**Background**

Farm contractors spray hillside plots and carry seed, fencing and samples where a tractor can't go. They need a heavy electric quadcopter with a payload tank, which also carries hung loads and has a closed bay for small dry goods. We sell it through farm machinery dealers, who also service it. We expect to build 300 a year.

**Goals**

- Carry 30 kg: 20 litres in the tank with the rest hung below, or all of it hung below and swinging up to 30 degrees.
- Fly 0.29 h (17 minutes) per charge at a mean of 5 kW, about 3 minutes of it fully loaded.
- Reach full lift at no more than 2,600 rpm, to limit noise.
- Swap batteries without tools.
- Refuse to start unless everything that is set up by hand before flight is locked.
- Let one person hook on a load from the side, with 300 mm of free height to reach through.

**Constraints**

- Empty mass with batteries: 50 kg at most.
- Made ready for transport, it stands in a van space 2.0 m by 1.6 m, 1.4 m high.
- Dealers' chargers serve 66.6 V packs.
- Our spray nozzle carriers must fit under each rotor. Each weighs up to 0.5 kg and has a tongue 15 mm wide on a 6 mm pin.
- Height is held over crops. The radio works on 2.4 GHz and 900 MHz.
- It works outdoors in rain, dust and fertiliser, and survives a landing at three times its loaded weight.
- Dealers stock ISO metric fasteners only.
- Parts and assembly should stay under 6,000 euros per aircraft, with tooling paid back over 900 aircraft.

We have our own machining, sheet metal, welding and assembly shops. Regular suppliers cover foundry work, forging, plastics, composites, extrusion, rubber, electronics, springs and coating.

---

**Lift and energy**

I allow 44 kg for the empty aircraft, so it takes off at 74 kg. That is 726 N, or 181 N per rotor in hover. For gusts and a swinging load I want nearly twice that. A two-blade rotor of 1,219 mm should lift about 358 N at 2,600 rpm for 20 N m, still to be tested. Hover then needs 2,600 × √(181/358) = 1,850 rpm and 10 N m. A direct-drive outrunner rated at 12 N m lasting and 22 N m peak covers both on paper, the peak by only 2 N m. A reducer would allow a smaller motor, but it adds gears, oil and wear at four places in dust, so I leave it out.

Two packs of 66.6 V and 14 Ah hold 1.86 kWh. I estimate 9 kW in loaded hover and 4.2 kW empty. Three minutes loaded and 14.4 empty take about 1.45 kWh, or 78% of the charge. Each pack drops into a keyed well on the tank's shoulder, where a spring bolt holds it. Its plug has a screw ring turned by hand.

**Getting 2.5 metres into a van**

The rotors stand 1,325 mm apart, which leaves about 100 mm between blade tips. Open, the aircraft covers 2.54 m square, so the arms must come off or fold. Removable arms would mean unplugging power leads in a muddy field before every drive. I fold them instead, by 120 degrees on hinges 377 mm from the centre. The hinge axes are rolled 10 degrees, so at each end one arm rises and the other passes under it. The blades pivot too.

At full lift each joint sees 358 N × 560 mm = 200 N m. The roll puts 35 N m of this about the hinge pin. Rotor torque adds 20 N m, and the motor's 3 degree lean, which helps yaw, adds 10 N m. Together that is 65 N m over the 81 mm between pin and latch, or 800 N. A threaded sleeve could hold it, but it can be left half screwed on. I use an over-centre lever whose disc springs pull with 1.2 kN. A spring catch drops behind the shut lever, and an inductive sensor tells the flight controller that it is home. Squeezed rubber washers at the hinge brake an unlatched arm.

The arm is a carbon tube, 45 mm outside and 41 mm inside. Where it leaves the arm head it carries 358 N × 468 mm, which gives 60 MPa. The same tube in aluminium would be cheaper but would add 0.6 kg over four arms, so here mass wins.

The body has to take these moments inward. At the middle of its bracket an arm asks for 253 N m. A single deck plate 62 mm wide, less its screw holes, would have to be over 17 mm thick to stay at 100 MPa. Two 3 mm plates with 72 mm between them turn the moment into 3.4 kN of push and pull, about 22 MPa. The power and signal boards fit in the space between.

**Where the 30 kg sits**

A box tank under the body would take the place of the hung load and the bay. A saddle tank puts a deep lobe on each side of the body and leaves the middle free. It is rotomoulded in HDPE with a 3.5 mm wall. Blow moulding would be quicker per piece, but its tool is hard to pay back over 900 tanks. A foam ring under the tank also seals the hatch through which the arms are plugged in.

The hung load pulls on a 20 mm aluminium post that passes through the lower deck and is screwed to the upper one. The post stands 138 mm ahead of the centre. With all 30 kg on it, each front rotor carries 294 N × 138 mm / (2 × 1,325 mm) = 15 N more, so it hovers at 196 N and 11 N m. That is only 1 N m inside the motor's rating, so its heat in this hover has to be tested. With 300 N at 30 degrees, the side pull is 150 N. It acts 269 mm below the lower deck, so the post sees 40 N m and 51 MPa. The upper deck holds it back with 540 N. Fixed to the lower deck alone, the post would have to be held against tilting by 3 mm of plate.

The landing gear is two bent loops of 30 × 2 mm aluminium tube, joined by two side braces. At three times loaded weight each leg takes 545 N. From the outermost foot to the leg mount is 220 mm, so the tube sees 120 N m and 104 MPa, against a yield of about 170 MPa for 6063-T6. The tubes are bent soft and aged after welding, because a weld would soften tube that was already hardened. The braces arch up steeply, with 337 mm free below them from the middle to the hook for the person hooking on a load. Slopes from the same lower bends that end 96 mm from the middle would leave only about 277 mm at the hook.

**Blades, pods and castings at 300 a year**

Eight blades per aircraft make 2,400 a year, enough to pay for moulds. Laid-up carbon blades would be lighter, but the labour in each one counts against the 6,000 euro aim. I use nylon with 30% glass, moulded as a skin over a spar so that no layer is thick enough to leave voids. At 2,600 rpm a blade of 0.24 kg, with its centre of mass 0.25 m out, pulls with about 4.4 kN. At the neck that is roughly 14 MPa. Bending comes on top, and flutter has to be tested on a rig.

The pod shells are moulded in the same nylon, and the covers and bay in ASA, which stands sunlight. Arm holders, arm heads and motor mounts come to 1,200 of each a year. Die-casting tools for three such shapes would strain the tooling budget, and milling from solid wastes most of the block. Investment castings in A356 need only their seats, holes and slits machined. Beams, leg mounts, heat sinks and nozzle forks have constant sections, so they are sawn from extrusions and drilled in jigs; the heat sinks are milled as well.

Each motor turns in two sealed 6002 bearings. The lower one takes the lift, and the upper one floats on a wave spring. The motor controller lies in the pod on a heat sink whose fins stand out below, in the rotor's wash. I estimate 18 W and a rise of about 18 K.

Power leads run inside the arm tubes, coiled to give slack for the fold and gripped by slit rubber discs. A bought radar altimeter hangs from the rear leg loop. Two 2.4 GHz whips hang under the pods, and two 900 MHz paddles stand on rods clear of the blades. The side one's swivel has a lock nut, because a wing nut would be one more thing set by hand that the start lock can't see. It needn't be turned in for the van: it reaches 650 mm from the middle, and the folded arms with their blades about 870 mm.

**Building and servicing it**

The gear is welded first. The lower deck, arm holders, beams and boards go onto it, and the upper deck closes the body. Arms are built and wired aside, pinned to their brackets and plugged in through the hatch. Tank, covers, bay and antennas follow. Blades go on after the motors' directions have been checked, and batteries last. A dealer reaches a controller by taking four screws out of a pod's pan. All screws are ISO metric.

**Verdicts**

- 30 kg payload at 2,600 rpm: 1.97 times hover lift by estimate with the load central, but only 1.8 times at the front rotors with all of it hanging still; to be tested. What a 30 degree swing takes has to be worked out.
- 20 litres: not shown. The tank's outline gives about that only brimful, without room for air, and 0.4 litres stay in each lobe. The tank must grow a little; to be tested.
- 0.29 h at 5 kW: 78% of the charge by estimate; to be tested.
- Chargers and tool-free battery swap: met, with 66.6 V packs, hand bolts and screw rings.
- Start lock: missed in part. All four arm latches have sensors, with the software to be tested, but nothing senses their spring catches, the battery bolts, the plugs' screw rings, the filler cap or the drain valves. Each of them needs a switch that the start lock reads, and the signal hub needs the inputs. The blades are opened by hand too, and only friction holds them. They need a lock that can be sensed, unless the buyer lets them swing out as the rotors start; I have no answer yet.
- Reach from the side: met, 337 mm in the middle and level with the hook, 138 mm further forward. 300 mm is free to 35 mm beyond the hook's middle.
- Empty mass: estimated at 41 to 45 kg, to which leg tubes with a 4 mm wall would add about 1.8 kg; to be weighed.
- Van space: met, about 1.75 by 1.45 m with two rotors' blades pointing outward, and 1.19 m high.
- ISO metric fasteners: met, though the nuts of the whip antennas (M10 × 0.75) and arm sensors (M8 × 1) have fine threads that a dealer may have to order.
- Nozzle carriers: the tongue fits, as the slot is 16 mm at its narrowest, but the pin's hole is drawn at 6 mm and needs some play; the 0.5 kg load is to be tested. Pump and hoses are not part of this design.
- Height hold and both radio bands: equipment fitted; to be tested.
- Landing: the leg tubes hold on paper only with all four feet down at once. On a slope two can take it all, which gives 208 MPa against 170. A 4 mm wall would bring that to about 127 MPa, so the tubes must change; mounts and welds need a drop test.
- Rain, dust and fertiliser: to be tested. The bay's shell laps 8 mm outside its tray, because with the tray outside the seam would open upward and could let rain in.
- 6,000 euros and tooling: not costed, which must be done before release. Moulded nylon blades, investment castings, shared extrusions and a rotomoulded tank serve them.

Some weak spots stay open. Four rotors can't fly on three. If one fails, up to 74 kg falls, so the flight controller must keep to an area clear of people, with a margin that it works out from height and speed. That setting isn't in the model yet, and the buyer has still to say whether it will do without a parachute. Full load all the way would leave only about 10 minutes. The arms fold in one order only. The bay's tray comes off only with tools, and the eye bolt that holds its front end is locked with epoxy. Goods can't be loaded that way in a field, so the bay needs a door opened by hand, its latch read by the start lock. There is no stop button on the aircraft, only the remote and the packs' switches. A loader could reach a switch on the body only by leaning in between the blades. So the remote has a key without which the motors stay off, and the loader must carry it while hooking on a load.

The places and leads of the start lock's missing switches have still to be worked out, and so have the opening, hinge, seal and latch of the bay's door. The model below has none of these yet, nor the larger tank, the stronger leg tubes, the play for the nozzle carriers' pins or an answer for the blades. All of them hold up its release.

design.py (build123d, millimetres) builds the pieces and their assembly, and ends with product, the parts list, where each made piece names the folder of its shop programs. Its other words: bodies: what moves as one, the first standing still; joins: how the copies of a body hold; joints: a tree, each at 0 in the pose drawn; stops: copies that meet at the end of a range; followers: pushed along until they touch; springs: their two ends; cables: drawn only; order: each copy with the way it comes from, and how far; show: about six seconds of the product at work; carries: the load of its use; yearly: how many are made in a year; spec: the ratings, loads, sizes and flows of such a product; drives: what moves each axis; tools: tool points with their payload; balances: it walks, flies, swims or balances. Part 1 of 4:

FILE: design.py
"""Heavy folding quadcopter with a saddle tank, two batteries and a cargo bay. Nose toward -y."""
import functools
import math

from build123d import *


# ---- Layout
ARM_Z = 623                     # arm axes over the skids
MOTOR_R, HINGE_R = 937, 377     # along each diagonal
CANT = 3                        # each motor leans about its arm, to help yaw
HINGE_ROLL, FOLD = -10, 120     # at each end the arm without a whip antenna folds first and rises, and the other passes under its pod
# name, direction, hand (+1: clockwise rotor, hinge pin on the arm's +y side), direction of the blades
ARMS = [("near left", -135, 1, 8), ("near right", -45, -1, -2), ("far right", 45, 1, 47), ("far left", 135, -1, -2)]
PITCH = {3: 0.5, 4: 0.7, 5: 0.8, 6: 1.0, 8: 1.25}    # ISO coarse threads
CLEAR = {3: 3.4, 4: 4.5, 5: 5.5, 6: 6.6, 8: 9.0}

# ---- Frame: two decks on four beams and four arm holders
FRAME_H, DECK_T, DECK_BREAK = 72, 3.04, 0.3
FRAME_Z0, FRAME_Z1 = ARM_Z - FRAME_H / 2, ARM_Z + FRAME_H / 2
BELLY_Z, DECK_Z = FRAME_Z0 - DECK_T, FRAME_Z1 + DECK_T
DECK_X, DECK_Y, DECK_END_X, DECK_WAIST_Y, DECK_WAIST_R = 116, 214, 98, 110, 20
BEAM_W, BEAM_WEB, BEAM_FLANGE, BEAM_SCREW = 16, 4, 6, 10
SIDE_BEAM_L, CROSS_BEAM_L = 188, 188
SIDE_SCREWS, CROSS_SCREWS = (-87, 0, 87), (-62, 62)
COVER_SCREWS = [(x, z) for x in (-80, 80) for z in (-20, 20)]
SOCKET_X, SOCKET_D, SOCKET_PITCH = 34, 36, 36
ENTRY_D, ENTRY_AT = 25, {"Front grommet": (28, -118), "Rear grommet": (0, 118)}       # the avionics' plugs pass these holes, and slit grommets then close them
POST_Y, POST_D, POST_SPIGOT = 138, 14, 11
SLING_POST_D, SLING_POST_PLAY = 20, 0.3      # the front post runs through the lower deck to the upper, so both decks take the sling's side pull
BAY_SCREWS = [(x, y) for x in (-74, 74) for y in (-104, 104)]
TANK_SCREWS = [(x, y) for x in (-80, 80) for y in (-56, 56)]
HATCH, PAD_SIZE, PAD_T = (124, 140, 20), (192, 168, 10), 4      # the arms are plugged in through the hatch; the tank shuts it on a foam ring, squeezed 35%

# ---- Arm holder and arm head, about the middle of the joint's face; x points out along the arm
BLOCK_W, BLOCK_R0, BLOCK_R1, CONE_R1 = 62, 189, 276, 308
CAST_WALL, BLOCK_END, BLOCK_RIB = 3.5, 6, (12.5, 15.5)     # the block is cored out to its walls and four corner ribs for the decks' screws
BLOCK_SCREWS = [(r, v) for r in (202, 260) for v in (-24, 24)]
TUBE_D, TUBE_BORE, SLEEVE_D, PASSAGE_D = 45, 41, 52, 38      # stock carbon tube 45 x 41
FLANGE_T, FLANGE_H, FLANGE_BACK, FLANGE_CORNER = 12, 64, 31, 7
PIN_D, PIN_Y, PIN_HEAD, KNUCKLE_R, STOP_L = 8, 35, 6, 8.5, 12
# Rubber washers, 90 Shore A and squeezed 16%, brake the hinge with about 7 N m: the arm's weight turns it with 3.6 at most, so it stays where it is put
FORK_GAP, SPACER_T, SPACER_FITTED = 46, 2.5, 2.1
KNUCKLE_H = FORK_GAP - 2 * SPACER_FITTED
PAD_Y, PAD_RISE = (-14, 5), 0.8      # the head lands on two pads midway between pin and latch, so the latch takes up the pin's play
MOUTH_R = 3                          # both mouths are rounded for the leads
LUG_HEEL, BUTTRESS_L = 26, 96
HEAD_L, LUG_W, LUG_TOP, LUG_Z, SLIT, SLIT_SAW = 92, 16, 35, 30, 2, 80
HEAD_LUG, HEAD_SCREWS, HEAD_SLIT_FROM = (36, 92), (52, 80), 47
KEY_X, KEY_BOSS, KEY_HOLE, MOUNT_KEY_X = 26, (10, 29), 4.2, -74     # a screw at each end keys the tube, and so sets the motor's cant
# ---- Latch: a swing stud with a cam handle, disc springs and a safety catch
LATCH_Y, STUD_L, STUD_AF, STUD_D, STUD_TAIL, CROSS_PIN_D, PIN_FLAT = -46, 80, 10, 6, 10, 12, 4
EAR_GAP, EAR_H, EAR_R, LATCH_FLOOR, CATCH_H, CATCH_OUT = 13.5, 27, 10.5, 8, 27, 9
CAM_R, CAM_THROW, CAM_PAST, HANDLE_W, HANDLE_L, HANDLE_T = 11, 3, 15, 24, 104, 4.5
SEAT_X, SEAT_Y, WEAR_T = 13.5, -35, 1.52       # the cam bears on a flat steel plate, on a milled seat that begins at this y
# Four pairs of disc springs pull with 1.2 kN, 1.5 times what full thrust asks; the screw through them sets it. Shutting takes about 35 N at the lever's tip.
DISC_D, DISC_BORE, DISC_PAIRS, DISC_FREE, DISC_FITTED = 12.5, 6.2, 4, 6.8, 6
DRAW = (-0.7, 0.3)              # the handle's pin slides on that screw, from the stud's end until the springs are nearly flat
CAM_CENTRE = (-CAM_THROW * math.cos(math.radians(CAM_PAST)), -CAM_THROW * math.sin(math.radians(CAM_PAST)))
CAM_X, CATCH_FLOOR = SEAT_X + WEAR_T + CAM_R - CAM_CENTRE[0], LATCH_Y + STUD_AF / 2 + 0.3
LATCH_X = CAM_X + DRAW[0] - STUD_L - 2 * PIN_FLAT
LATCH_SWING, HANDLE_FREE, HANDLE_SWING = 26, 105, 117
LEVER_FACE, LEVER_HEEL = 3.5, (34, 46)         # about the handle's pin: the lever's outer face, and where its heel lies on the sleeve
# A lug over the shut lever carries a spring catch, which drops behind it, and a sensor, which sees its heel
GUARD_X, GUARD_Z, GUARD_THREAD = 58, (13.5, 21.5), (8, 1)
# A cheek across from that lug keeps the heel within the sensor's range, and a ramp on each leads the lever in: length, rise
CHEEK_L, CHEEK_Y, CHEEK_T, CHEEK_PLAY, CHEEK_RAMP, GUARD_RAMP = 18, -37, 5, 0.5, (6, 2.5), (3, 1.5)
CHEEK_Z = -HANDLE_W / 2 - CHEEK_PLAY
CATCH_PIN, CATCH_LIFT, SENSOR_L = 5, 5.5, 22
CATCH_AT, SENSOR_AT, SENSOR_LEAD_AT = (83, LATCH_Y + LEVER_FACE - CATCH_PIN / 2 - 0.4), (68, -30), (6, 13)

# ---- Pod, about the point where the motor's axis meets the arm's
POD_CORNER, POD_CORNER_R, POD_TAIL, POD_TAIL_W, POD_TAIL_R = (30, 27), 39, -118, 80, 14
POD_WAIST_X, POD_TOP, POD_BOTTOM, POD_EDGE, POD_WALL, POD_DRAFT = -40, 40, -30, 11, 2.2, 4
HUMP_X, HUMP_W, HUMP_TOP, HUMP_EDGE = (-116, -66), 70, 59, 5
POD_COVE, REBATE_COVE = 1.2, 0.6      # inside corners: between walls, and in the lid's rebate
HUMP_RIBS, HUMP_RIB, HUMP_RIB_PITCH = 5, (1.4, 48, 1.5), 7.5
BLISTER_X, BLISTER_W, BLISTER_Z = (-116, -54), 52, -36      # under the tube's clamp
POD_LAP, POD_LAP_PLAY = (1, 2.5), 0.2                       # the pan's lip stands inside the lid's rim: thickness, height
POD_OPENING, GASKET_D, GASKET_T = 83, 96, 7                 # foam round the motor's foot, squeezed 31% between table and lid
TABLE_Z0, TABLE_Z1, TABLE_NOSE, TABLE_W = 27, 33, 60, 116
CLAMP_X0, CLAMP_X1, TUBE_END, MOUNT_SCREWS, MOUNT_LUG_Z, MOUNT_LUG_LOW = -106, -38, -42, (-90, -68), -26.5, -31
TABLE_COVE = 7      # where the table leaves the clamp
LID_SCREWS = [(x, y) for x in (-37, 37) for y in (-37, 37)]
PAN_SCREWS = [(x, s * y) for x, y in ((8, 53), (-48, 46)) for s in (-1, 1)]
PHASE_D, PHASE_EXITS = 3.5, [(48, y) for y in (-10, 0, 10)]      # the winding's tails go straight down through lid, gasket and table
# The controller lies on a heat sink, whose fins stand out through the pan's floor: 18 W in loaded hover, about 1 K a watt
SINK_X, SINK_Y, SINK_T, SINK_CURB, SINK_BOSS = (-35, 55.5), (-30, 45), 4.5, 2, 7
FINS, FIN_X, FIN_PITCH, FIN_T, FIN_Y, FIN_TIP, FIN_PLAY = 9, -4, 6, 2, (-22, 40), -39, 1
SINK_Z = POD_BOTTOM + POD_WALL + SINK_CURB
SINK_SCREWS = [(x, y) for x in (-12, 51.5) for y in (-22, 22)]
ESC_PAD_X, ESC_PAD_Y, ESC_PAD_T, ESC_GAP, ESC_T = (-34.5, 48), (10, 37.5), 1.5, 1.1, 2.0       # a soft gap pad, 5 W/mK, squeezed 27%
ESC_Z = SINK_Z + SINK_T + ESC_GAP
ESC_CORNERS = [(-35, 46), (58, 46), (58, -31), (20, -31), (20, -46), (0, -46), (0, -57), (-35, -57)]      # clear of the antenna's nut and the pan's post
ESC_SCREW_X, ESC_SCREW_Y = (-8, 52), (-26.5, 6, 41.5)
ESC_HOLES = [(x, y) for x in ESC_SCREW_X for y in ESC_SCREW_Y]
FORK_X, FORK_W, FORK_L, FORK_H, FORK_SLOT, FORK_SLOT_H = -26, 36, 26, 52, 16, 22
FORK_SCREWS = [(x, y) for x in (-7, 7) for y in (-13.5, 13.5)]
WHIP_AT, WHIP_BASE_D, WHIP_COLLAR, WHIP_BASE_H, WHIP_L, WHIP_THREAD = (32, -43.5), 32, (40, 13), 54, 160, 10
GROMMETS = {"Small grommet": (6, 3.6, TABLE_Z1 - TABLE_Z0), "Leg grommet": (12, 9.6, 3.5), "Sensor grommet": (8, 2.5, 16)}     # hole, bore, length

# ---- Motor, in the pod's coordinates
MOTOR_D, RING_BORE, RING_SEAT, RING_Z0, CAP_Z0, CAP_Z1, MOTOR_TOP = 122, 118, 116, 42, 82, 88, 89
STATOR_D, STATOR_BORE, STACK_Z0, STACK_Z1, SLOTS, POLES, MAGNET_BORE = 111.6, 76, 48, 76, 36, 40, 112.8
CARRIER_D, CARRIER_TOP, CARRIER_PCD, SPOKE_W, WINDOW_R, WINDOW_CORNER = 81, 75, 56, 10, (19.5, 35), 5
WINDOW_FLOOR, PORT_D, PORT_SPREAD = 40.5, 6.5, 18       # air and rain that come in by the cap's vents leave each window by three ports, over the lid
SHAFT_D, BEARING_D, BEARING_W, BEARING_Z = 15, 32, 9, (38, 66)     # 6002-2RS C3
WAVE_SPRING, END_WASHER = (31.4, 26.5, 2), (22, 3.5)    # the lower bearing takes the lift; the upper one floats on the spring
SHAFT_Z0, SHAFT_HEAD, PILOT_D = BEARING_Z[0] + 0.5, (20, 3), 10
CAP_HUB_D, CAP_HUB_Z, CAP_VENTS, CAP_VENT_R, CAP_VENT_CORNER, CAP_SPOKE = 48, 78, 6, (28, 54), 5, 9
RING_SCREW_Z, RING_SCREW_L, RING_SCREWS = 85, 8, (30, 150, 270)     # set screws in three spokes back up the ring's press fit
# ---- Propeller
PROP_D, PIVOT_X, ROOT_D, ROOT_T, WASHER_T, WASHER_D = 1219, 38, 35, 13, 1.5, 35
BASE_T, BASE_W, BRIDGE_T, BRIDGE_W, BUSH_D, BASE_GROOVE = 10, 36, 4.76, 35, 12, (11, 3.5)
BASE_SCREWS = [(x, y) for x in (-12, 12) for y in (-12, 12)]
BASE_TOP = MOTOR_TOP + BASE_T
BLADE_Z = BASE_TOP + WASHER_T + ROOT_T / 2
ROOT_PLAY, FRICTION_RING, RING_GROOVE = 0.2, (26.5, 20, 3.5), 2.8      # the bolt clamps the bush; a rubber ring in the root, squeezed 14%, gives the friction
BRIDGE_Z = BASE_TOP + ROOT_T + 2 * WASHER_T + ROOT_PLAY
BLADE_L, BLADE_LAND, CAMBER = PROP_D / 2 - PIVOT_X, 0.9, 0.06
# The blade is solid, 10 to 11% thick and thickest at 22% of its chord: in damp nylon it flutters from 3,700 rpm on. Its neck sees 12 +-12 MPa in loaded flight at 10 m/s.
# along the blade; leading edge y, z; trailing edge y, z; thickness; the power of the foil's shares, which fills the neck out to an oval
BLADE_ROWS = [(11, 14, 0, -14, 0, 12.4, 0.3), (24, 18, 1, -20, -2, 12.4, 0.4), (45, 23, 3.5, -35, -9.5, 11, 0.8), (70, 29, 7, -51, -14, 9.6, 1), (130, 31, 11, -54, -11, 8.2, 1),
              (230, 28, 15.5, -48, -2, 7.5, 1), (350, 23, 19.5, -38, 7.5, 6.5, 1), (470, 17, 23, -29, 15, 5, 1), (535, 10, 24, -23, 19, 3.6, 1), (BLADE_L, -5, 22.5, -20, 20.5, 2.2, 1)]
FOIL = [(0, 0), (0.03, 0.62), (0.1, 0.92), (0.22, 1), (0.5, 0.72), (0.78, 0.26), (1, 0)]     # chord, share of the thickness
# It is moulded in two shots, the skin over a spar, so that no layer is thicker than 4.5 and the neck has no voids
SPAR_SHARE, SPAR_EYE, SPAR_PIP = 0.34, (32, 4.4), 3       # its share of the thickness; its eye round the bush; the pips that centre it in the second mould
SPAR_TAB = 6      # its gate lies on a tab that comes out flush at the root's free rim, clear of skin, bush and washers
SPAR_PLAN = [(12, 9), (24, 15.5), (45, 20), (70, 25), (130, 27), (230, 24.5), (350, 19.5), (500, 10), (500, -1), (350, -15), (230, -25), (130, -31), (70, -33), (45, -25), (24, -16.5), (12, -9)]
SPAR_PIPS = [(110, 16), (110, -16), (230, 15), (230, -12), (350, 6), (470, 6)]
BLADE_SWING = (-118, 130)

# ---- Tank: half of its outline from the front, as x, z and corner radius
TANK_WALL, TANK_HALF, TANK_WIDEST, TANK_CROWN_R, TANK_EDGE = 3.5, 103, 684, 1900, 18
RIVNUT_D, RIVNUT_FLANGE, RIVNUT_SEAL = 7, 1, (2, 1.6)       # each sits on a sealing washer: free and squeezed
RIVNUT_RISE = RIVNUT_FLANGE + RIVNUT_SEAL[1]
TANK_Z, SHOULDER_Z, TANK_TOP = DECK_Z + RIVNUT_RISE, 738, 765
TANK_OUTLINE = [(122, TANK_Z, 3), (126, 557, 30), (262, 420, 32), (318, 420, 30), (340, 462, 60), (363, 578, 150), (368, TANK_WIDEST, 40), (348, SHOULDER_Z, 22), (160, SHOULDER_Z, 200), (56, TANK_TOP, 240)]
BATTERY_X, BATTERY_SIZE, BATTERY_TOP, WELL_Z, WELL_PLAY, WELL_DRAFT = 270, (96, 128), 797, 520, 1, 2
PACK_CORNER, PACK_KEY, WELL_MOUTH = 9, 30, 5.3       # the outer corners of pack and well are rounder, so a pack goes in one way only
PACK_FOOT, PACK_RIB, PACK_RIBS = 5, 4, (-10, 45)     # feet and ribs leave the air a way round the pack
TUNNEL_X, TUNNEL_D = 286, 32                         # air and water leave each well through the lobe
FILLER_D, FILLER_SPIGOT, VALVE_X, VALVE_Z, VALVE_SPIGOT = 42, 34, 290, 456, 17     # each valve empties its lobe to the last 0.4 l
BUSH_WALL, BUSH_SQUEEZE, BUSH_FLANGE, BUSH_DEPTH = 2, 0.4, 1.5, 5      # filler and valves seal in top-hat grommets, squeezed 17%
FILLER_HOLE, VALVE_HOLE = FILLER_SPIGOT + 2 * BUSH_WALL, VALVE_SPIGOT + 2 * BUSH_WALL
# A spring bolt locks each pack; its slot allows for the moulding's 1%
BOLT_X, BOLT_SCREW_Y, BOLT_PLATE, BOLT_SECTION, BOLT_BITE, BOLT_THROW, BOLT_PLAY = 197, 20, 1.5, (16, 4), 10, 12, 3

# ---- Nose and tail covers
COVER_WALL, NOSE_Y, NOSE_BACK, NOSE_W, NOSE_Z0, BROW_Z, EAVE_Z, FACET = 2.5, DECK_Y + 2.5, 104.5, (210, 232), 542, 682, 665, 50
DOME_ROWS = [(95, 180, 754), (130, 174, 749), (165, 157, 736), (195, 132, 716), (225, 100, 688)]     # y, half width, top
NOSE_CORNER, CHEEK_TOP, SIDE_WINDOW_Y, SIDE_WINDOW_Z = 8, 675.5, 161, 580
COVER_COVE, EAVE_COVE_Y = 1.5, 200       # inside corners, with the edge behind each one wall rounder; where the cove under the eaves ends
# ---- Cargo bay
BAY_PLAN, BAY_CORNER, BAY_WALL, BAY_DRAFT = [(94, 148), (73, 206)], 10, 2.5, 1
BAY_Z0, BAY_STEP, BAY_LAP, BAY_PLAY = 346, 432, 8, 0.4
BAY_FLUTE, TRAY_NOTCH = (78, 94, 5), (27, 22, 60, 6)
BAY_PANEL, BAY_PANEL_Z = (62, 2), (413, 516)      # raised on the front, across the seam
POST_L = BELLY_Z - BAY_Z0

# ---- Landing gear
LEG_D, LEG_WALL, LEG_BEND, BRACE_D, BRACE_WALL, BRACE_BEND = 30, 2, 58, 25, 2, 50
LEG_SEAT, LEG_SOCKET_D, LEG_FLANGE, LEG_MOUNT_R = 30.4, 37, (62, 6), (194, 268)
LEG_Z, LEG_TOP, FOOT_X, FOOT_Y, FOOT_IN, HUMP_HALF, LEG_HUMP_Z = BELLY_Z - 19, 220, 378, 304, 202, 111, 173
LEG_END_R, LEG_BOLT_R = 196, 222
BRACE_Z, BRACE_Y = (204, 350), (212, 173)      # steep, so that a hand can reach in level with the hook
RADAR_SIZE, RADAR_Z, RADAR_SHEET, RADAR_BOLT_X, RADAR_SCREW_X = (108, 78), (64, 148), 1.52, 30, 40
CRUSH_SLEEVE = (6, 4.2, LEG_D - LEG_WALL - 0.3)       # inside the tube, round each radar bolt
# ---- Antenna rods
ROD_D, ROD_WALL, ROD_L, MAST_ROD_L, MAST_D, MAST_WALL, MAST_L = 10, 1.5, 100, 145, 14, 1.9, 562
ROD_CLAMP, ROD_CLAMP_GAP, ROD_CLAMP_BOLT, ROD_TILT, ROD_BOSS = (28, 56, 20), 2, 21, 8, 36
EYE_D, EYE_T, EYE_L, EYE_DEPTH, EYE_WASHER = 18, 14, 26, 16, (10, 5.3, 0.6)      # a serrated washer bites into both eyes
PADDLE, SIDE_SWING = (38, 24, 94), (-157, 135.5)      # with its lock nut eased, the side antenna swings from its clamp to just short of the side brace
SIDE_ROD_Z, MAST_Z, MAST_LEAN, MAST_RAKE = 236, 378, 1.5, 1.85
CLIP_X, CLIP_REACH, CLIP_W, CLIP_BAND, CLIP_LINING = -300, 18.9, 15, 0.8, 1.3      # a clip on the tank holds the mast 31 mm outside the rotor's disc

# ---- Boards on the lower deck
STANDOFF_H, BOARD_T, BOARD_CORNER, BOARD_HOLE = 12, 1.6, 4, 3.2
BOARD_Z = BELLY_Z + STANDOFF_H
POWER_Y, POWER_SIZE, POWER_T = 60, (124, 130), 2.0
POWER_HOLES = [(x, y) for x in (-56, 56) for y in (-59, 59)]
HUB_Y, HUB_SIZE = -45, (116, 70)
HUB_HOLES = [(x, y) for x in (-53, 53) for y in (-30, 30)]
PACK_VOLTS, LEAD_HOLES = 66.6, {"phase": 3.2, "arm": 4.2, "socket": 4.8, "terminal": 1.5}      # for the 6 mm2 winding tails, the 8 AWG arm leads, and the pins of arm sockets and terminals
TERMINAL_ROWS, TERMINAL_PITCH = {"plus": 5, "minus": 6}, 2.54      # press-fit, M8 and M10
ARM_PLUG, ARM_PLUG_PITCH, ARM_SOCKET_H, ARM_PLUG_TOP = (26, 13), 13, 16, 28   # it passes the holder's bore
# Where the cables end, in each board's own coordinates
ESC_PHASES, ESC_SUPPLY, ESC_SIGNAL = [(x, 27.5) for x in (-23, 7, 37)], {"plus": (3, -40.5), "minus": (14, -38)}, (53, -16.5)
POWER_IN = {(s, pole): (s * 26 + x, 44) for s in (-1, 1) for pole, x in (("plus", 13), ("minus", -13))}
POWER_OUT = {(s, t): (s * 32, y) for s in (-1, 1) for t, y in ((1, -10), (-1, -40))}
POWER_AUX = (0, -54)
HUB_PLUGS = {"supply": (0, 27), "Flight controller": (0, -27), "Radio": (-22, 27), "Positioning unit": (22, 27), "radar": (-30, -27)}
HUB_MOTORS, HUB_SENSORS = {(s, t): (s * 48, t * 16) for s in (-1, 1) for t in (-1, 1)}, {(s, t): (s * 48, t * 5.5) for s in (-1, 1) for t in (-1, 1)}
MIN = (Align.CENTER, Align.CENTER, Align.MIN)
UP, DOWN = (0, 0, 1), (0, 0, -1)


# ---------------------------------------------------------------- features
def hole(at, along, d, depth, **how):
    """A drilled hole. tap: thread depth ("through": all of it); sink: the countersink's diameter; ream: True."""
    return dict(at=tuple(Vector(at)), along=tuple(Vector(along).normalized()), d=d, depth=depth, **how)


def drilled(holes):
    """Cuts the holes from the part that is being built."""
    for h in holes:
        r, depth, tap = h["d"] / 2, h["depth"], h.get("tap")
        side = [(h["sink"] / 2, 0), (r, h["sink"] / 2 - r)] if "sink" in h else [(r, -1 if h.get("blind") else 0)]
        if tap and tap != "through":
            core = r - PITCH[h["d"]] / 2
            side += [(r, tap), (core, tap), (core, depth), (0, depth + 0.6 * core)]
        else:
            side += [(r, depth), (0, depth + (0.6 * r if h.get("blind") else 0))]
        face = Face(Wire.make_polygon([(0, 0, side[0][1]), *[(x, 0, z) for x, z in side]]))
        add(Plane(h["at"], z_dir=h["along"]).location * Solid.revolve(face, 360, Axis.Z), mode=Mode.SUBTRACT)


def rounded_outline(corners):
    """A face from corners (x, y, radius)."""
    with BuildSketch() as s:
        Polygon(*[c[:2] for c in corners], align=None)
        for x, y, r in corners:
            if r:
                fillet(s.vertices().sort_by_distance((x, y, 0))[0], r)
    face = s.face()
    return face if face.normal_at().Z > 0 else -face


def inset(face, by):
    """The face with its outline moved inward."""
    if not by:
        return face
    moved = Face(face.outer_wire().offset_2d(-by))
    return moved if moved.normal_at().dot(face.normal_at()) > 0 else -moved


def turned(profile):
    """A solid of revolution about z from (radius, z) points; a third number rounds that corner."""
    with BuildPart() as p:
        with BuildSketch(Plane.XZ):
            add(rounded_outline([(*corner, 0)[:3] for corner in profile]))
        revolve(axis=Axis.Z)
    return p.part


def quartered(corners):
    """A whole outline from the corners of its first quadrant, listed from +x to +y."""
    half = corners + [(-x, y, r) for x, y, r in reversed(corners)]
    return half + [(x, -y, r) for x, y, r in reversed(half)]


def on_diagonal(r, v, angle=45):
    c, s = math.cos(math.radians(angle)), math.sin(math.radians(angle))
    return r * c - v * s, r * s + v * c


def spoked_windows(count, radii, spoke, corner):
    """The windows between the spokes of a wheel; the first lies on +x."""
    with BuildSketch() as s:
        Circle(radii[1])
        Circle(radii[0], mode=Mode.SUBTRACT)
        with PolarLocations(radii[1] / 2, count, 180 / count):
            Rectangle(radii[1] + 1, spoke, mode=Mode.SUBTRACT)
        fillet(s.vertices(), corner)
    return s.sketch


# ---------------------------------------------------------------- frame
HOLDER_SCREWS = [on_diagonal(r, v, a) for _, a, _, _ in ARMS for r, v in BLOCK_SCREWS]
BEAM_SCREWS = [(s * (DECK_X - BEAM_SCREW), y) for s in (-1, 1) for y in SIDE_SCREWS] + [(x, s * (DECK_Y - BEAM_SCREW)) for s in (-1, 1) for x in CROSS_SCREWS]
LEG_LEAD_R = 168
LEG_LEADS = [on_diagonal(LEG_LEAD_R, 0, a) for _, a, _, _ in ARMS]
STANDOFFS = [(x, y + POWER_Y) for x, y in POWER_HOLES] + [(x, y + HUB_Y) for x, y in HUB_HOLES]


def deck_outline():
    side, tip = BLOCK_W / 2, BLOCK_R1 - 4
    slant = side * math.sqrt(2)
    return rounded_outline(quartered([(DECK_X, DECK_WAIST_Y, DECK_WAIST_R), (DECK_WAIST_Y + slant, DECK_WAIST_Y, 3), (*on_diagonal(tip, -side), 4), (*on_diagonal(tip, side), 4),
                                      (DECK_END_X, DECK_END_X + slant, 4), (DECK_END_X, DECK_Y, 4)]))


def deck_rims(face):
    """The edges that a hand or a lead meets: the outline and the windows."""
    return [wire for wire in face.wires() if len(wire.edges()) > 1]


def deck(blank):
    with BuildPart() as p:
        extrude(blank, DECK_T)
        chamfer([e for face in p.faces().filter_by(Plane.XY) for wire in deck_rims(face) for e in wire.edges()], DECK_BREAK)
    return p.part


def upper_deck_blank():
    with BuildSketch() as s:
        add(deck_outline())
        with Locations(HOLDER_SCREWS + TANK_SCREWS):
            Circle(CLEAR[5] / 2, mode=Mode.SUBTRACT)
        with Locations(BEAM_SCREWS):
            Circle(CLEAR[4] / 2, mode=Mode.SUBTRACT)
        with Locations(*ENTRY_AT.values()):
            Circle(ENTRY_D / 2, mode=Mode.SUBTRACT)
        with Locations((0, -POST_Y)):
            Circle((POST_SPIGOT + SLING_POST_PLAY) / 2, mode=Mode.SUBTRACT)
        RectangleRounded(*HATCH, mode=Mode.SUBTRACT)
    return s.face()


def lower_deck_blank():
    with BuildSketch() as s:
        add(deck_outline())
        for places, d in ((HOLDER_SCREWS, CLEAR[5]), (BEAM_SCREWS, CLEAR[4]), (TANK_SCREWS + [(0, 0)], 14), (LEG_LEADS, GROMMETS["Leg grommet"][0]),
                          (STANDOFFS, 4.2), (BAY_SCREWS, 5.4), ([(0, POST_Y)], 8.7), ([(0, -POST_Y)], SLING_POST_D + SLING_POST_PLAY)):
            with Locations(places):
                Circle(d / 2, mode=Mode.SUBTRACT)
        with GridLocations(0.1, 2 * (POST_Y + 38), 1, 2):
            RectangleRounded(70, 24, 10, mode=Mode.SUBTRACT)
    return s.face()


def make_upper_deck():
    return deck(upper_deck_blank())


def make_lower_deck():
    return deck(lower_deck_blank())


def beam_section():
    """A channel with its back on x = 0, open toward +x."""
    h, f = FRAME_H / 2, FRAME_H / 2 - BEAM_FLANGE
    return rounded_outline([(0, -h, 0.5), (BEAM_W, -h, 0.5), (BEAM_W, -f, 0.5), (BEAM_WEB, -f, 2), (BEAM_WEB, f, 2), (BEAM_W, f, 0.5), (BEAM_W, h, 0.5), (0, h, 0.5)])


def beam(length, holes):
    with BuildPart() as p:
        extrude(Plane.YZ * beam_section(), length / 2, both=True)
        drilled(holes)
    return p.part


def flange_holes(places):
    return [hole((x, BEAM_SCREW, s * FRAME_H / 2), (0, 0, -s), 4, BEAM_FLANGE + 1, tap="through") for x in places for s in (-1, 1)]


SOCKET_SCREWS = [(s * SOCKET_X + i * SOCKET_PITCH / 2, j * SOCKET_PITCH / 2) for s in (-1, 1) for i in (-1, 1) for j in (-1, 1)]
SIDE_BEAM_HOLES = flange_holes(SIDE_SCREWS)
CROSS_BEAM_HOLES = (flange_holes(CROSS_SCREWS) + [hole((s * SOCKET_X, 0, 0), (0, 1, 0), SOCKET_D + 0.5, BEAM_WEB + 1) for s in (-1, 1)]
                    + [hole((x, 0, z), (0, 1, 0), 3, BEAM_WEB + 1, tap="through") for x, z in COVER_SCREWS + SOCKET_SCREWS])


def make_side_beam():
    return beam(SIDE_BEAM_L, SIDE_BEAM_HOLES)


def make_cross_beam():
    return beam(CROSS_BEAM_L, CROSS_BEAM_HOLES)


def make_tank_pad():
    with BuildPart() as p:
        with BuildSketch():
            RectangleRounded(*PAD_SIZE)
            RectangleRounded(*HATCH, mode=Mode.SUBTRACT)
            with Locations(TANK_SCREWS):
                Circle(6, mode=Mode.SUBTRACT)
        extrude(amount=PAD_T)
    return p.part


# ---------------------------------------------------------------- arm hinge
ROLLED = Rot(HINGE_ROLL, 0, 0)


def rolled_hole(at, along, d, depth, **how):
    return hole((ROLLED * Pos(at)).position, Vector(along).rotate(Axis.X, HINGE_ROLL), d, depth, **how)


HOLDER_HOLES = ([hole((r - HINGE_R, v, s * FRAME_H / 2), (0, 0, -s), 5, 12.5, tap=9.5) for r, v in BLOCK_SCREWS for s in (-1, 1)]
                + [rolled_hole((0, PIN_Y, FRAME_H / 2), DOWN, PIN_D, FRAME_H + 1, ream=True), rolled_hole((LATCH_X, LATCH_Y, EAR_H / 2), DOWN, CROSS_PIN_D, EAR_H + 1, ream=True)])


def joint_flange():
    h = FLANGE_H / 2
    return rounded_outline([(-FLANGE_BACK, -h, FLANGE_CORNER), (SLEEVE_D / 2, -h, 0), (SLEEVE_D / 2, h, 0), (-FLANGE_BACK, h, FLANGE_CORNER)])


def holder_fork(stock):
    """The holder's end of the joint, before it is rolled: flange, hinge lugs and latch ears."""
    side = SLEEVE_D / 2
    with BuildPart() as p:
        extrude(Plane.YZ.offset(-PAD_RISE) * joint_flange(), PAD_RISE - FLANGE_T)
        with Locations((stock, PAD_Y[0], 0)):
            Box(FLANGE_T / 2, PAD_Y[1] - PAD_Y[0], FLANGE_H, align=(Align.MAX, Align.MIN, Align.CENTER))
        for x, y, z in ((-FLANGE_T, side, FLANGE_H / 2), (-LUG_HEEL, side, FLANGE_H / 2 - 2), (-BUTTRESS_L, side - 5, side - 8)):      # a buttress leads the hinge's pull into the cone
            with BuildSketch(Plane.YZ.offset(x)):
                Polygon((6, -z), (y, -z), (y, z), (6, z), align=None)
        loft(ruled=True)
        with BuildSketch(Plane.XY.offset(FORK_GAP / 2 - stock)):
            Polygon((-LUG_HEEL, side - 12), (-PAD_RISE, side - 12), (-PAD_RISE, PIN_Y), (-KNUCKLE_R * 0.7, PIN_Y + KNUCKLE_R * 0.6), (-LUG_HEEL, side - 4), align=None)
            with Locations((0, PIN_Y)):
                Circle(KNUCKLE_R)
        mirror(extrude(amount=(FRAME_H - FORK_GAP) / 2 + stock, dir=UP), Plane.XY)
        with BuildSketch():
            with Locations((LATCH_X, LATCH_Y)):
                Circle(EAR_R)
            Polygon((LATCH_X - EAR_R, LATCH_Y), (LATCH_X + EAR_R, LATCH_Y), (LATCH_X + 2 * EAR_R, -18), (LATCH_X - 1.5 * EAR_R, -18), align=None)
        extrude(amount=EAR_H / 2, both=True)
        with Locations((LATCH_X, LATCH_Y + LATCH_FLOOR, 0)):
            Box(6 * EAR_R, 20, EAR_GAP, align=(Align.CENTER, Align.MAX, Align.CENTER), mode=Mode.SUBTRACT)
    return p.part


def holder_rooms():
    """The hollow of the block and cone, and the sleeve's bore."""
    x0, x1, x2 = (r - HINGE_R for r in (BLOCK_R0, BLOCK_R1, CONE_R1))
    w, h = BLOCK_W / 2 - CAST_WALL, FRAME_H / 2 - CAST_WALL
    rib_y, rib_z = BLOCK_W / 2 - BLOCK_RIB[0], FRAME_H / 2 - BLOCK_RIB[1]
    with BuildPart() as p:
        extrude(Plane.YZ.offset(x0) * rounded_outline(quartered([(w, rib_z, 3), (rib_y, rib_z, 4), (rib_y, h, 3)])), x1 - x0 - BLOCK_END)
        fillet(p.faces().sort_by(Axis.X)[-1].edges(), CAST_WALL / 2)
        add(Rot(0, 90, 0) * turned([(0, x0), (w - 2, x0), (w - 2, x1), (TUBE_D / 2, x2), (TUBE_D / 2, -PAD_RISE, MOUTH_R - 1), (TUBE_D / 2 + MOUTH_R - 0.9, -PAD_RISE),
                                    (TUBE_D / 2 + MOUTH_R - 0.9, 1), (0, 1)]))
    return p.part


def holder_casting(stock=0.0):
    x0, x1, x2 = (r - HINGE_R for r in (BLOCK_R0, BLOCK_R1, CONE_R1))
    with BuildPart() as p:
        with BuildSketch(Plane.YZ.offset(x0)):
            Rectangle(BLOCK_W, FRAME_H + 2 * stock)
        extrude(amount=x1 - x0)
        add(Rot(0, 90, 0) * turned([(0, x1), (BLOCK_W / 2 - 1, x1), (SLEEVE_D / 2 - 0.2, x2), (SLEEVE_D / 2 - 0.2, -FLANGE_T), (0, -FLANGE_T)]))
        add(ROLLED * holder_fork(stock))
        add(holder_rooms(), mode=Mode.SUBTRACT)
    return p.part


def make_arm_holder():
    with BuildPart() as p:
        add(holder_casting())
        drilled(HOLDER_HOLES)
    return p.part


def knuckle_outline():
    """The head's knuckle, with the nose that lands on the holder when the arm is folded."""
    reach, side = PIN_Y - SLEEVE_D / 2, SLEEVE_D / 2
    flat = 270 - FOLD
    root, tip, back = (Vector(0, PIN_Y) + Vector(*v).rotate(Axis.Z, flat) for v in ((reach, -4), (reach, -STOP_L), (reach - 4, -STOP_L)))
    with BuildSketch() as s:
        with Locations((0, PIN_Y)):
            Circle(KNUCKLE_R)
        Polygon((0, side - 4), (FLANGE_T, side - 4), (FLANGE_T, PIN_Y), (back.X, back.Y), (tip.X, tip.Y), (root.X, root.Y), (0, PIN_Y), align=None)
    return s.sketch


def clamp_holes(places, heights):
    return [h for x in places for z in heights for h in (hole((x, -LUG_W / 2, z), (0, 1, 0), 4, LUG_W + 0.5, tap="through"), hole((x, -LUG_W / 2, z), (0, 1, 0), CLEAR[4], LUG_W / 2 - SLIT / 2 + 0.2))]


HEAD_HOLES = [hole((0, PIN_Y, KNUCKLE_H / 2), DOWN, PIN_D + 0.03, KNUCKLE_H + 1, ream=True), hole((KEY_X, KEY_BOSS[1], 0), (0, -1, 0), 4, KEY_BOSS[1] - TUBE_D / 2 + 0.5, tap="through"),
              *clamp_holes(HEAD_SCREWS, (-LUG_Z, LUG_Z)), hole((*SENSOR_LEAD_AT, FLANGE_H / 2), DOWN, GROMMETS["Sensor grommet"][0], FLANGE_H / 2 - 8),
              *(hole((*place, GUARD_Z[1]), DOWN, GUARD_THREAD[0], GUARD_Z[1] - GUARD_Z[0], tap="through", pitch=GUARD_THREAD[1]) for place in (CATCH_AT, SENSOR_AT))]
SAW_REACH = PASSAGE_D / 2 - 1      # the slitting saw's rim runs this near the bore's axis


def saw_cut(x0, x1, side):
    """What the slitting saw takes as its middle runs from x0 to x1, above or below the bore."""
    with BuildPart() as p:
        with BuildSketch(Plane.XZ):
            with Locations(((x0 + x1) / 2, side * (SAW_REACH + SLIT_SAW / 2))):
                SlotCenterToCenter(abs(x1 - x0), SLIT_SAW)
        extrude(amount=SLIT / 2, both=True)
    return p.part


def catch_outline(root):
    """The fork into which the stud swings, from that y outward."""
    tip, h, gap = LATCH_Y - CATCH_OUT, CATCH_H / 2, EAR_GAP / 2
    half = [(root, h, 0), (tip, h, 2), (tip, gap, 2), (CATCH_FLOOR, gap, 1)]
    return rounded_outline(half + [(y, -z, r) for y, z, r in reversed(half)])


def lever_guides():
    """The lug and the cheek between which the lever shuts."""
    root, back = -10, CHEEK_Z - CHEEK_T
    with BuildPart() as p:
        with BuildSketch(Plane.XY.offset(GUARD_Z[0])):
            add(rounded_outline([(GUARD_X, root, 0), (GUARD_X, SENSOR_AT[1] - 6, 8), (CATCH_AT[0] - 5, CATCH_AT[1] - 8, 8), (HEAD_L, CATCH_AT[1] - 8, 8), (HEAD_L, root, 0)]))
        extrude(amount=GUARD_Z[1] - GUARD_Z[0])
        inner = p.faces().sort_by(Axis.Z)[0]
        chamfer(inner.edges().sort_by(Axis.Y)[:-1], *GUARD_RAMP, reference=inner)
        with BuildSketch(Plane.YZ.offset(GUARD_X)):
            add(rounded_outline([(root, CHEEK_Z, 0), (CHEEK_Y + CHEEK_RAMP[0], CHEEK_Z, 2), (CHEEK_Y, CHEEK_Z - CHEEK_RAMP[1], 1), (CHEEK_Y, back, 1), (root, back, 0)]))
        extrude(amount=CHEEK_L)
    return p.part


def head_casting(stock=0.0):
    with BuildPart() as p:
        extrude(Plane.YZ * joint_flange(), FLANGE_T)
        extrude(Plane.YZ.offset(-stock) * inset(joint_flange(), 1.5), FLANGE_T)
        with BuildSketch(Plane.YZ.offset(FLANGE_T)):
            Circle(SLEEVE_D / 2 - 0.2)
        extrude(amount=HEAD_L - FLANGE_T)
        with BuildSketch(Plane.YZ.offset(HEAD_LUG[0])):
            RectangleRounded(LUG_W, 2 * LUG_TOP, 1)
        extrude(amount=HEAD_LUG[1] - HEAD_LUG[0])
        extrude(knuckle_outline(), KNUCKLE_H / 2 + stock, both=True)
        with Locations((KEY_X, 0, 0)):
            Cylinder(KEY_BOSS[0] / 2, KEY_BOSS[1], rotation=(-90, 0, 0), align=MIN)
        with BuildSketch(Plane.YZ):
            add(catch_outline(1 - FLANGE_BACK))
        extrude(amount=FLANGE_T)
        extrude(Plane.YZ * catch_outline(SEAT_Y), SEAT_X + stock)
        add(lever_guides())
        bore, lead, mouth = TUBE_D / 2 - stock * 0.6, 0.6 + stock * 0.6, PASSAGE_D / 2 + MOUTH_R + 0.1
        add(Rot(0, 90, 0) * turned([(0, -1), (mouth, -1), (mouth, 0), (PASSAGE_D / 2, 0, MOUTH_R), (PASSAGE_D / 2, FLANGE_T), (bore, FLANGE_T), (bore, HEAD_L - lead), (bore + lead, HEAD_L), (0, HEAD_L)]), mode=Mode.SUBTRACT)
    return p.part


def make_arm_head():
    with BuildPart() as p:
        add(head_casting())
        add([saw_cut(HEAD_SLIT_FROM, HEAD_L + 5, s) for s in (-1, 1)], mode=Mode.SUBTRACT)
        drilled(HEAD_HOLES)
    return p.part


PIN_R = PIN_D / 2 - 0.015
PIN_SHANK = FRAME_H + 0.6       # longer than the fork, so the nut seats on the pin's shoulder and leaves the lugs unbent
PIN_END, PIN_STUD, PIN_FLATS = -PIN_SHANK, 12, 10
RELIEF_R, RELIEF_W = 2.3, 2     # DIN 76 for M6
HINGE_PIN = [(0, PIN_HEAD), (5.5, PIN_HEAD), (6, PIN_HEAD - 0.5), (6, 0), (PIN_R, 0), (PIN_R, PIN_END + 0.3), (PIN_R - 0.3, PIN_END), (RELIEF_R, PIN_END), (RELIEF_R, PIN_END - RELIEF_W), (3, PIN_END - RELIEF_W),
             (3, PIN_END - PIN_STUD + 0.7), (RELIEF_R, PIN_END - PIN_STUD), (0, PIN_END - PIN_STUD)]


def make_hinge_pin():      # fitted bolt 8 x 90, M6
    with BuildPart() as p:
        add(turned(HINGE_PIN))
        with Locations((0, 0, 1.5)), GridLocations(0.1, PIN_FLATS + 4, 1, 2):
            Box(14, 4, PIN_HEAD, align=MIN, mode=Mode.SUBTRACT)
    return p.part


def flat_ring(outer, inner, thickness):
    with BuildPart() as p:
        with BuildSketch():
            Circle(outer / 2)
            Circle(inner / 2, mode=Mode.SUBTRACT)
        extrude(amount=thickness)
    return p.part


def make_hinge_spacer():
    return flat_ring(2 * KNUCKLE_R, PIN_D + 0.3, SPACER_T)


def cross_pin_profile(length):
    r, h = CROSS_PIN_D / 2 - 0.025, length / 2
    return [(0, h), (r - 0.4, h), (r, h - 0.4), (r, 0.4 - h), (r - 0.4, -h), (0, -h)]


LATCH_PIN_HOLE, HANDLE_PIN_HOLE = hole((PIN_FLAT, 0, 0), (-1, 0, 0), STUD_D, 2 * PIN_FLAT + 1, tap="through"), hole((PIN_FLAT, 0, 0), (-1, 0, 0), STUD_D + 0.2, 2 * PIN_FLAT + 1)
FLAT_L = 13


def cross_pin(length, bore):
    with BuildPart() as p:
        add(turned(cross_pin_profile(length)))
        with GridLocations(2 * PIN_FLAT + 3, 0.1, 2, 1):
            Box(3, CROSS_PIN_D, FLAT_L, mode=Mode.SUBTRACT)
        drilled([bore])
    return p.part


def make_latch_pin():      # 12 x 27
    return cross_pin(EAR_H, LATCH_PIN_HOLE)


def make_handle_pin():     # 12 x 24
    return cross_pin(HANDLE_W, HANDLE_PIN_HOLE)


STUD_SOCKET = 14


def make_latch_stud():     # bought hexagon stud, M6 male and female; its shoulder seats on the latch pin, with thread lock
    with BuildPart() as p:
        with BuildSketch():
            RegularPolygon(STUD_AF / 2, 6, major_radius=False)
        extrude(amount=STUD_L)
        with BuildSketch():
            Circle(STUD_D / 2)
        extrude(amount=-STUD_TAIL)
        drilled([hole((0, 0, STUD_L), DOWN, STUD_D, STUD_SOCKET)])
    return p.part


def make_latch_spring():   # bought stack, at its fitted length
    pitch, cone = DISC_FITTED / DISC_PAIRS, 0.1
    rims = [(DISC_D / 2 - 0.6 * (k % 2 == 0 and 0 < k < DISC_PAIRS), k * pitch + cone * ((k == 0) - (k == DISC_PAIRS))) for k in range(DISC_PAIRS + 1)]
    return turned([(DISC_BORE / 2, 0), (DISC_BORE / 2 + 1, 0), *rims, (DISC_BORE / 2 + 1, DISC_FITTED), (DISC_BORE / 2, DISC_FITTED)])


def make_wear_plate():
    with BuildPart() as p:
        extrude(catch_outline(SEAT_Y), WEAR_T)
    return p.part


HANDLE_SLOT, HANDLE_SAW = (19, 7, 34), 100     # the lever's back plate begins at this corner, and the channel for the screw runs out from this x


def handle_outline():
    """About its pin: the cam, shut past centre, and the lever, whose tip leaves a finger 15 mm over the tube."""
    heel, (first, last), back = -LATCH_Y - SLEEVE_D / 2 + 0.2, LEVER_HEEL, LEVER_FACE + HANDLE_T
    with BuildSketch() as s:
        with Locations(CAM_CENTRE):
            Circle(CAM_R)
        add(rounded_outline([(1, -10.5, 0), (38, LEVER_FACE, 20), (HANDLE_L, LEVER_FACE, 2), (HANDLE_L, back, 2), (last + 16, back, 10), (last, heel, 0), (first, heel, 0), (first - 9, 13, 7), (-1, 10, 0)]))
    return s.sketch


def make_latch_handle():
    x, y, end = HANDLE_SLOT
    with BuildPart() as p:
        extrude(handle_outline(), HANDLE_W / 2, both=True)
        with BuildSketch():
            Polygon((-20, -20), (end, -20), (end, y), (x, y), (x, 30), (-20, 30), align=None)
            with Locations((end, y - HANDLE_SAW / 2)):
                Circle(HANDLE_SAW / 2)
        extrude(amount=EAR_GAP / 2, both=True, mode=Mode.SUBTRACT)
        drilled([hole((0, 0, HANDLE_W / 2), DOWN, CROSS_PIN_D, HANDLE_W, ream=True)])
    return p.part


CATCH_NECK = 6


def make_catch_body():     # bought spring catch; its shoulder stands on z = 0
    with BuildPart() as p:
        with BuildSketch():
            RegularPolygon(5, 6, major_radius=False)
        extrude(amount=CATCH_NECK)
        with BuildSketch():
            Circle(GUARD_THREAD[0] / 2)
        extrude(amount=GUARD_Z[0] - GUARD_Z[1])
        Cylinder(CATCH_PIN / 2 + 0.05, 40, mode=Mode.SUBTRACT)
    return p.part


def make_catch_pin():      # with its knob; the lever lifts it by the bevel, which runs up to the lug, as it shuts
    r, tip = CATCH_PIN / 2, GUARD_Z[0] - GUARD_Z[1] - CATCH_LIFT
    with BuildPart() as p:
        add(turned([(0, tip), (r, tip), (r, CATCH_NECK), (5, CATCH_NECK), (5, CATCH_NECK + 4), (8, CATCH_NECK + 7), (8, CATCH_NECK + 10, 2), (0, CATCH_NECK + 10)]))
        split(bisect_by=Plane((0, r - 0.5, tip), z_dir=(0, CATCH_LIFT, CATCH_PIN - 0.5)))
    return p.part


SEAL_T, SEAL_X, GRIP_X = 5, -68, -62
SEAL_HOLES = {"plus": (-6, -7, 6), "minus": (6, -7, 6), "signal": (0, 4, 4), "sensor": (11, 6, 2.5), "coax": (-10, 5, 3)}     # each lead's place and diameter
GRIP_LEADS, SEAL_SLIT = ("plus", "minus", "signal", "coax"), 0.3


def cable_disc(bore, leads):
    """Each hole is slit straight out to the rim."""
    with BuildPart() as p:
        with BuildSketch():
            Circle(bore / 2 + 0.8)
            for x, y, d in (SEAL_HOLES[lead] for lead in leads):
                with Locations((x, y)):
                    Circle(max(d - 0.4, SEAL_T / 2) / 2, mode=Mode.SUBTRACT)
                    Rectangle(bore, SEAL_SLIT, math.degrees(math.atan2(y, x)), align=(Align.MIN, Align.CENTER), mode=Mode.SUBTRACT)
        extrude(amount=SEAL_T)
    return p.part


def make_cable_seal():     # clamps the leads ahead of the hinge, and is slit to go on past their plugs
    return cable_disc(TUBE_D, SEAL_HOLES)


def make_cable_clamp():    # in the tube's far end: takes the folding pull off the controller's joints
    return cable_disc(TUBE_BORE, GRIP_LEADS)


def tube(outer, inner, length):
    return flat_ring(outer, inner, length)


ARM_TUBE_L = MOTOR_R + TUBE_END - HINGE_R - FLANGE_T


def make_arm_tube():       # along x from the head; comes cut and drilled. Of the two holes at the pod, the lower one drains it
    keys = [(KEY_X - FLANGE_T, HINGE_ROLL - 90)] + [(ARM_TUBE_L + MOUNT_KEY_X - TUBE_END, a) for a in (-CANT, 180 + CANT)]
    with BuildPart() as p:
        add(Rot(0, 90, 0) * tube(TUBE_D, TUBE_BORE, ARM_TUBE_L))
        for x, roll in keys:
            with Locations((x, 0, 0)):
                Cylinder(KEY_HOLE / 2, TUBE_D, rotation=(roll, 0, 0), align=MIN, mode=Mode.SUBTRACT)
    return p.part


# ---------------------------------------------------------------- pod
CARRIER_SCREWS = [on_diagonal(CARRIER_PCD / 2, 0, a) for a in (45, 135, 225, 315)]
TABLE_T = TABLE_Z1 - TABLE_Z0
MOUNT_HOLES = ([hole((x, y, TABLE_Z0), UP, CLEAR[5], TABLE_T + 1, sink=11.3) for x, y in CARRIER_SCREWS]
               + [hole((x, y, TABLE_Z1), DOWN, 3, TABLE_T + 0.5, tap="through") for x, y in LID_SCREWS + PAN_SCREWS]
               + [hole((x, y, TABLE_Z1), DOWN, GROMMETS["Small grommet"][0], TABLE_T + 0.5) for x, y in PHASE_EXITS]
               + [hole((MOUNT_KEY_X, 0, TABLE_Z1), DOWN, 4, TABLE_Z1 - TUBE_D / 2 + 0.5, tap="through")] + clamp_holes(MOUNT_SCREWS, (MOUNT_LUG_Z,)))


def table_outline():
    w, side = TABLE_W / 2, SLEEVE_D / 2
    half = [(TABLE_NOSE, 42, 14), (20, w, 20), (-30, w, 30), (-57, 51, 7), (-66, side, 12), (-84, side - 6, 0)]
    return rounded_outline(half + [(x, -y, r) for x, y, r in reversed(half)])

def mount_casting(stock=0.0):
    side = SLEEVE_D / 2
    with BuildPart() as p:
        with BuildSketch(Plane.XY.offset(TABLE_Z0)):
            add(table_outline())
        extrude(amount=TABLE_T + stock)
        with BuildSketch(Plane.YZ.offset(CLAMP_X0)):
            Circle(side)
            Polygon((-side, 0), (side, 0), (side - 4, TABLE_Z0), (4 - side, TABLE_Z0), align=None)
        extrude(amount=CLAMP_X1 - CLAMP_X0)
        fillet(p.edges().sort_by_distance((CLAMP_X1, 0, TABLE_Z0))[0], TABLE_COVE)
        with Locations((sum(MOUNT_SCREWS) / 2, 0, MOUNT_LUG_LOW)):
            Box(MOUNT_SCREWS[1] - MOUNT_SCREWS[0] + 12, LUG_W, 10, align=MIN)
        bore, lead = TUBE_D / 2 - stock * 0.6, 0.6 + stock * 0.6
        add(Rot(0, 90, 0) * turned([(0, CLAMP_X0), (bore + lead, CLAMP_X0), (bore, CLAMP_X0 + lead), (bore, TUBE_END), (PASSAGE_D / 2, TUBE_END), (PASSAGE_D / 2, CLAMP_X1), (0, CLAMP_X1)]), mode=Mode.SUBTRACT)
        with Locations([(x, -LUG_W / 2, MOUNT_LUG_Z) for x in MOUNT_SCREWS]):
            Cylinder(4, 20, rotation=(90, 0, 0), align=MIN, mode=Mode.SUBTRACT)
    return p.part


def make_motor_mount():
    with BuildPart() as p:
        add(mount_casting())
        add(saw_cut(CLAMP_X0 - 5, CLAMP_X1 + 5, -1), mode=Mode.SUBTRACT)
        drilled(MOUNT_HOLES)
    return p.part


def pod_outline():
    x, y = POD_CORNER[0] + POD_CORNER_R, POD_CORNER[1] + POD_CORNER_R
    half = [(x, y, POD_CORNER_R), (POD_WAIST_X, y, 70), (POD_TAIL, POD_TAIL_W / 2, POD_TAIL_R)]
    return rounded_outline(half + [(a, -b, r) for a, b, r in reversed(half)])


def drafted(face, height, draft, edge=0.0):
    """The face drawn up (or down) with draft, its far edge rounded."""
    with BuildPart() as p:
        extrude(face if height > 0 else -face, abs(height), taper=draft)
        if edge:
            fillet(p.faces().sort_by(Axis.Z)[-1 if height > 0 else 0].edges(), edge)
    return p.part


def rounded_box(xs, ys, corner):
    return rounded_outline([(xs[i], ys[j], corner) for i, j in ((0, 0), (1, 0), (1, 1), (0, 1))])


def pod_shell_body(height, bulge, reach, wall):
    """A shell and the bulge at its tail, drawn up or down from the seam."""
    wall_z = math.copysign(wall, height)
    with BuildPart() as p:
        add(drafted(inset(pod_outline(), wall), height - wall_z, POD_DRAFT, POD_EDGE - wall))
        add(drafted(inset(bulge, wall), reach - wall_z, POD_DRAFT * 0.75, HUMP_EDGE - wall))
        fillet(p.edges(Select.NEW).filter_by(lambda e: abs(e.center().Z) > POD_EDGE), POD_COVE + wall)
    return p.part


def pod_lid_body(wall=0.0):
    return pod_shell_body(POD_TOP, rounded_box(HUMP_X, (-HUMP_W / 2, HUMP_W / 2), 11), HUMP_TOP, wall)


def lid_rebate():
    return drafted(inset(pod_outline(), POD_WALL - POD_LAP[0] - POD_LAP_PLAY), POD_LAP[1] + POD_LAP_PLAY, POD_DRAFT, REBATE_COVE)


def tube_window():
    """Half of it lies in each shell; its sides lean, so that the moulds shut on a slope."""
    with BuildPart() as p:
        with BuildSketch(Plane.YZ.offset(POD_TAIL - 1)):
            Circle(TUBE_D / 2 + 0.5)
            Polygon((-TUBE_D / 2 - 1.2, 0), (-TUBE_D / 2 + 0.2, -6), (TUBE_D / 2 - 0.2, -6), (TUBE_D / 2 + 1.2, 0), (TUBE_D / 2 - 0.2, 6), (-TUBE_D / 2 + 0.2, 6), align=None)
        extrude(amount=10)
    return p.part


def lid_holes():
    with BuildPart() as p:
        with Locations([(x, y, TABLE_Z1) for x, y in LID_SCREWS]):
            Cone(1.7, 1.8, POD_TOP - TABLE_Z1, align=MIN)
        with Locations([(x, y, POD_TOP - POD_WALL) for x, y in PHASE_EXITS]):
            Cylinder(PHASE_D / 2 + 0.75, POD_WALL, align=MIN)
    return p.part


def make_pod_lid():
    with BuildPart() as p:
        add(pod_lid_body())
        with Locations((sum(HUMP_X) / 2, 0, HUMP_TOP)), GridLocations(HUMP_RIB_PITCH, 0.1, HUMP_RIBS, 1):
            add(drafted(rounded_box(*[(-v / 2, v / 2) for v in HUMP_RIB[:2]], 0.5), HUMP_RIB[2], POD_DRAFT))
        add(pod_lid_body(POD_WALL), mode=Mode.SUBTRACT)
        add(lid_rebate(), mode=Mode.SUBTRACT)
        with Locations([(x, y, TABLE_Z1) for x, y in LID_SCREWS]):
            Cone(3.4, 3.6, POD_TOP - TABLE_Z1 - 1, align=MIN)
        fillet(p.edges(Select.NEW), POD_COVE)
        add(lid_holes(), mode=Mode.SUBTRACT)
        with Locations((0, 0, POD_TOP - POD_WALL)):
            Cylinder(POD_OPENING / 2, POD_WALL, align=MIN, mode=Mode.SUBTRACT)
        add(tube_window(), mode=Mode.SUBTRACT)
    return p.part


def make_pod_gasket():
    (x, first), (_, last) = PHASE_EXITS[0], PHASE_EXITS[-1]
    with BuildPart() as p:
        with BuildSketch():
            Circle(GASKET_D / 2)
            add(rounded_box((0, x + 6), (first - 6, last + 6), 5))
            Circle(CARRIER_D / 2 - 0.2, mode=Mode.SUBTRACT)
            with Locations(PHASE_EXITS):
                Circle(PHASE_D / 2, mode=Mode.SUBTRACT)
        extrude(amount=GASKET_T)
    return p.part


def pod_pan_body(wall=0.0):
    return pod_shell_body(POD_BOTTOM, rounded_box(BLISTER_X, (-BLISTER_W / 2, BLISTER_W / 2), 11), BLISTER_Z, wall)


POST_FLOOR = 2.5
FIN_XS = [FIN_X + k * FIN_PITCH for k in range(FINS)]
PAN_HOLES = ([hole((FORK_X + x, y, POD_BOTTOM), UP, CLEAR[3], POD_WALL) for x, y in FORK_SCREWS] + [hole((x, y, POD_BOTTOM), UP, CLEAR[3], SINK_Z - POD_BOTTOM) for x, y in SINK_SCREWS]
             + [hole((*WHIP_AT, POD_BOTTOM), UP, WHIP_THREAD + 0.4, POD_WALL + 3), hole((MOUNT_KEY_X, 0, BLISTER_Z), UP, 3, POD_WALL)])      # the last drains the pod's lowest point


def fin_window():
    reach = FIN_T / 2 + FIN_PLAY
    return rounded_box((FIN_XS[0] - reach, FIN_XS[-1] + reach), (FIN_Y[0] - FIN_PLAY, FIN_Y[1] + FIN_PLAY), 1.5)


def pan_wells():
    """The screw wells, open from below."""
    with BuildPart() as p:
        with Locations([(x, y, POD_BOTTOM - 1) for x, y in PAN_SCREWS]):
            Cone(4.1, 3.3, TABLE_Z0 - POD_BOTTOM - POST_FLOOR + 1, align=MIN)
            Cylinder(CLEAR[3] / 2, TABLE_Z0 - POD_BOTTOM + 1, align=MIN)
    return p.part


def pan_openings():
    """The fins' window and the holes in the floor."""
    with BuildPart() as p:
        add(Pos(0, 0, POD_BOTTOM) * drafted(fin_window(), SINK_Z - POD_BOTTOM, -1))
        for h in PAN_HOLES:
            with Locations(h["at"]):
                Cylinder(h["d"] / 2, h["depth"], align=MIN)
    return p.part


def make_pod_pan():
    with BuildPart() as p:
        add(pod_pan_body())
        add(drafted(inset(pod_outline(), POD_WALL - POD_LAP[0]), POD_LAP[1], POD_DRAFT, REBATE_COVE - POD_LAP_PLAY))
        add(pod_pan_body(POD_WALL), mode=Mode.SUBTRACT)
        add(drafted(inset(pod_outline(), POD_WALL), POD_LAP[1], -0.5), mode=Mode.SUBTRACT)
        with BuildPart(mode=Mode.PRIVATE) as posts:
            with Locations([(x, y, POD_BOTTOM) for x, y in PAN_SCREWS]):
                Cone(5.8, 5, TABLE_Z0 - POD_BOTTOM, align=MIN)
        add(posts.part - (Solid.make_box(300, 300, 30, Plane((-150, -150, POD_BOTTOM - 10))) - pod_pan_body(POD_WALL / 2)))
        with BuildSketch(Plane.XY.offset(SINK_Z)):      # a curb, on which the heat sink lies
            add(inset(fin_window(), -1.6))
            with Locations(SINK_SCREWS):
                Circle(3.3)
        extrude(amount=-SINK_CURB - POD_WALL / 2)
        add(pan_wells(), mode=Mode.SUBTRACT)
        add(tube_window(), mode=Mode.SUBTRACT)
        add(pan_openings(), mode=Mode.SUBTRACT)
    return p.part


LEAD_RELIEF = (9, 2.5)      # under each phase's solder joint
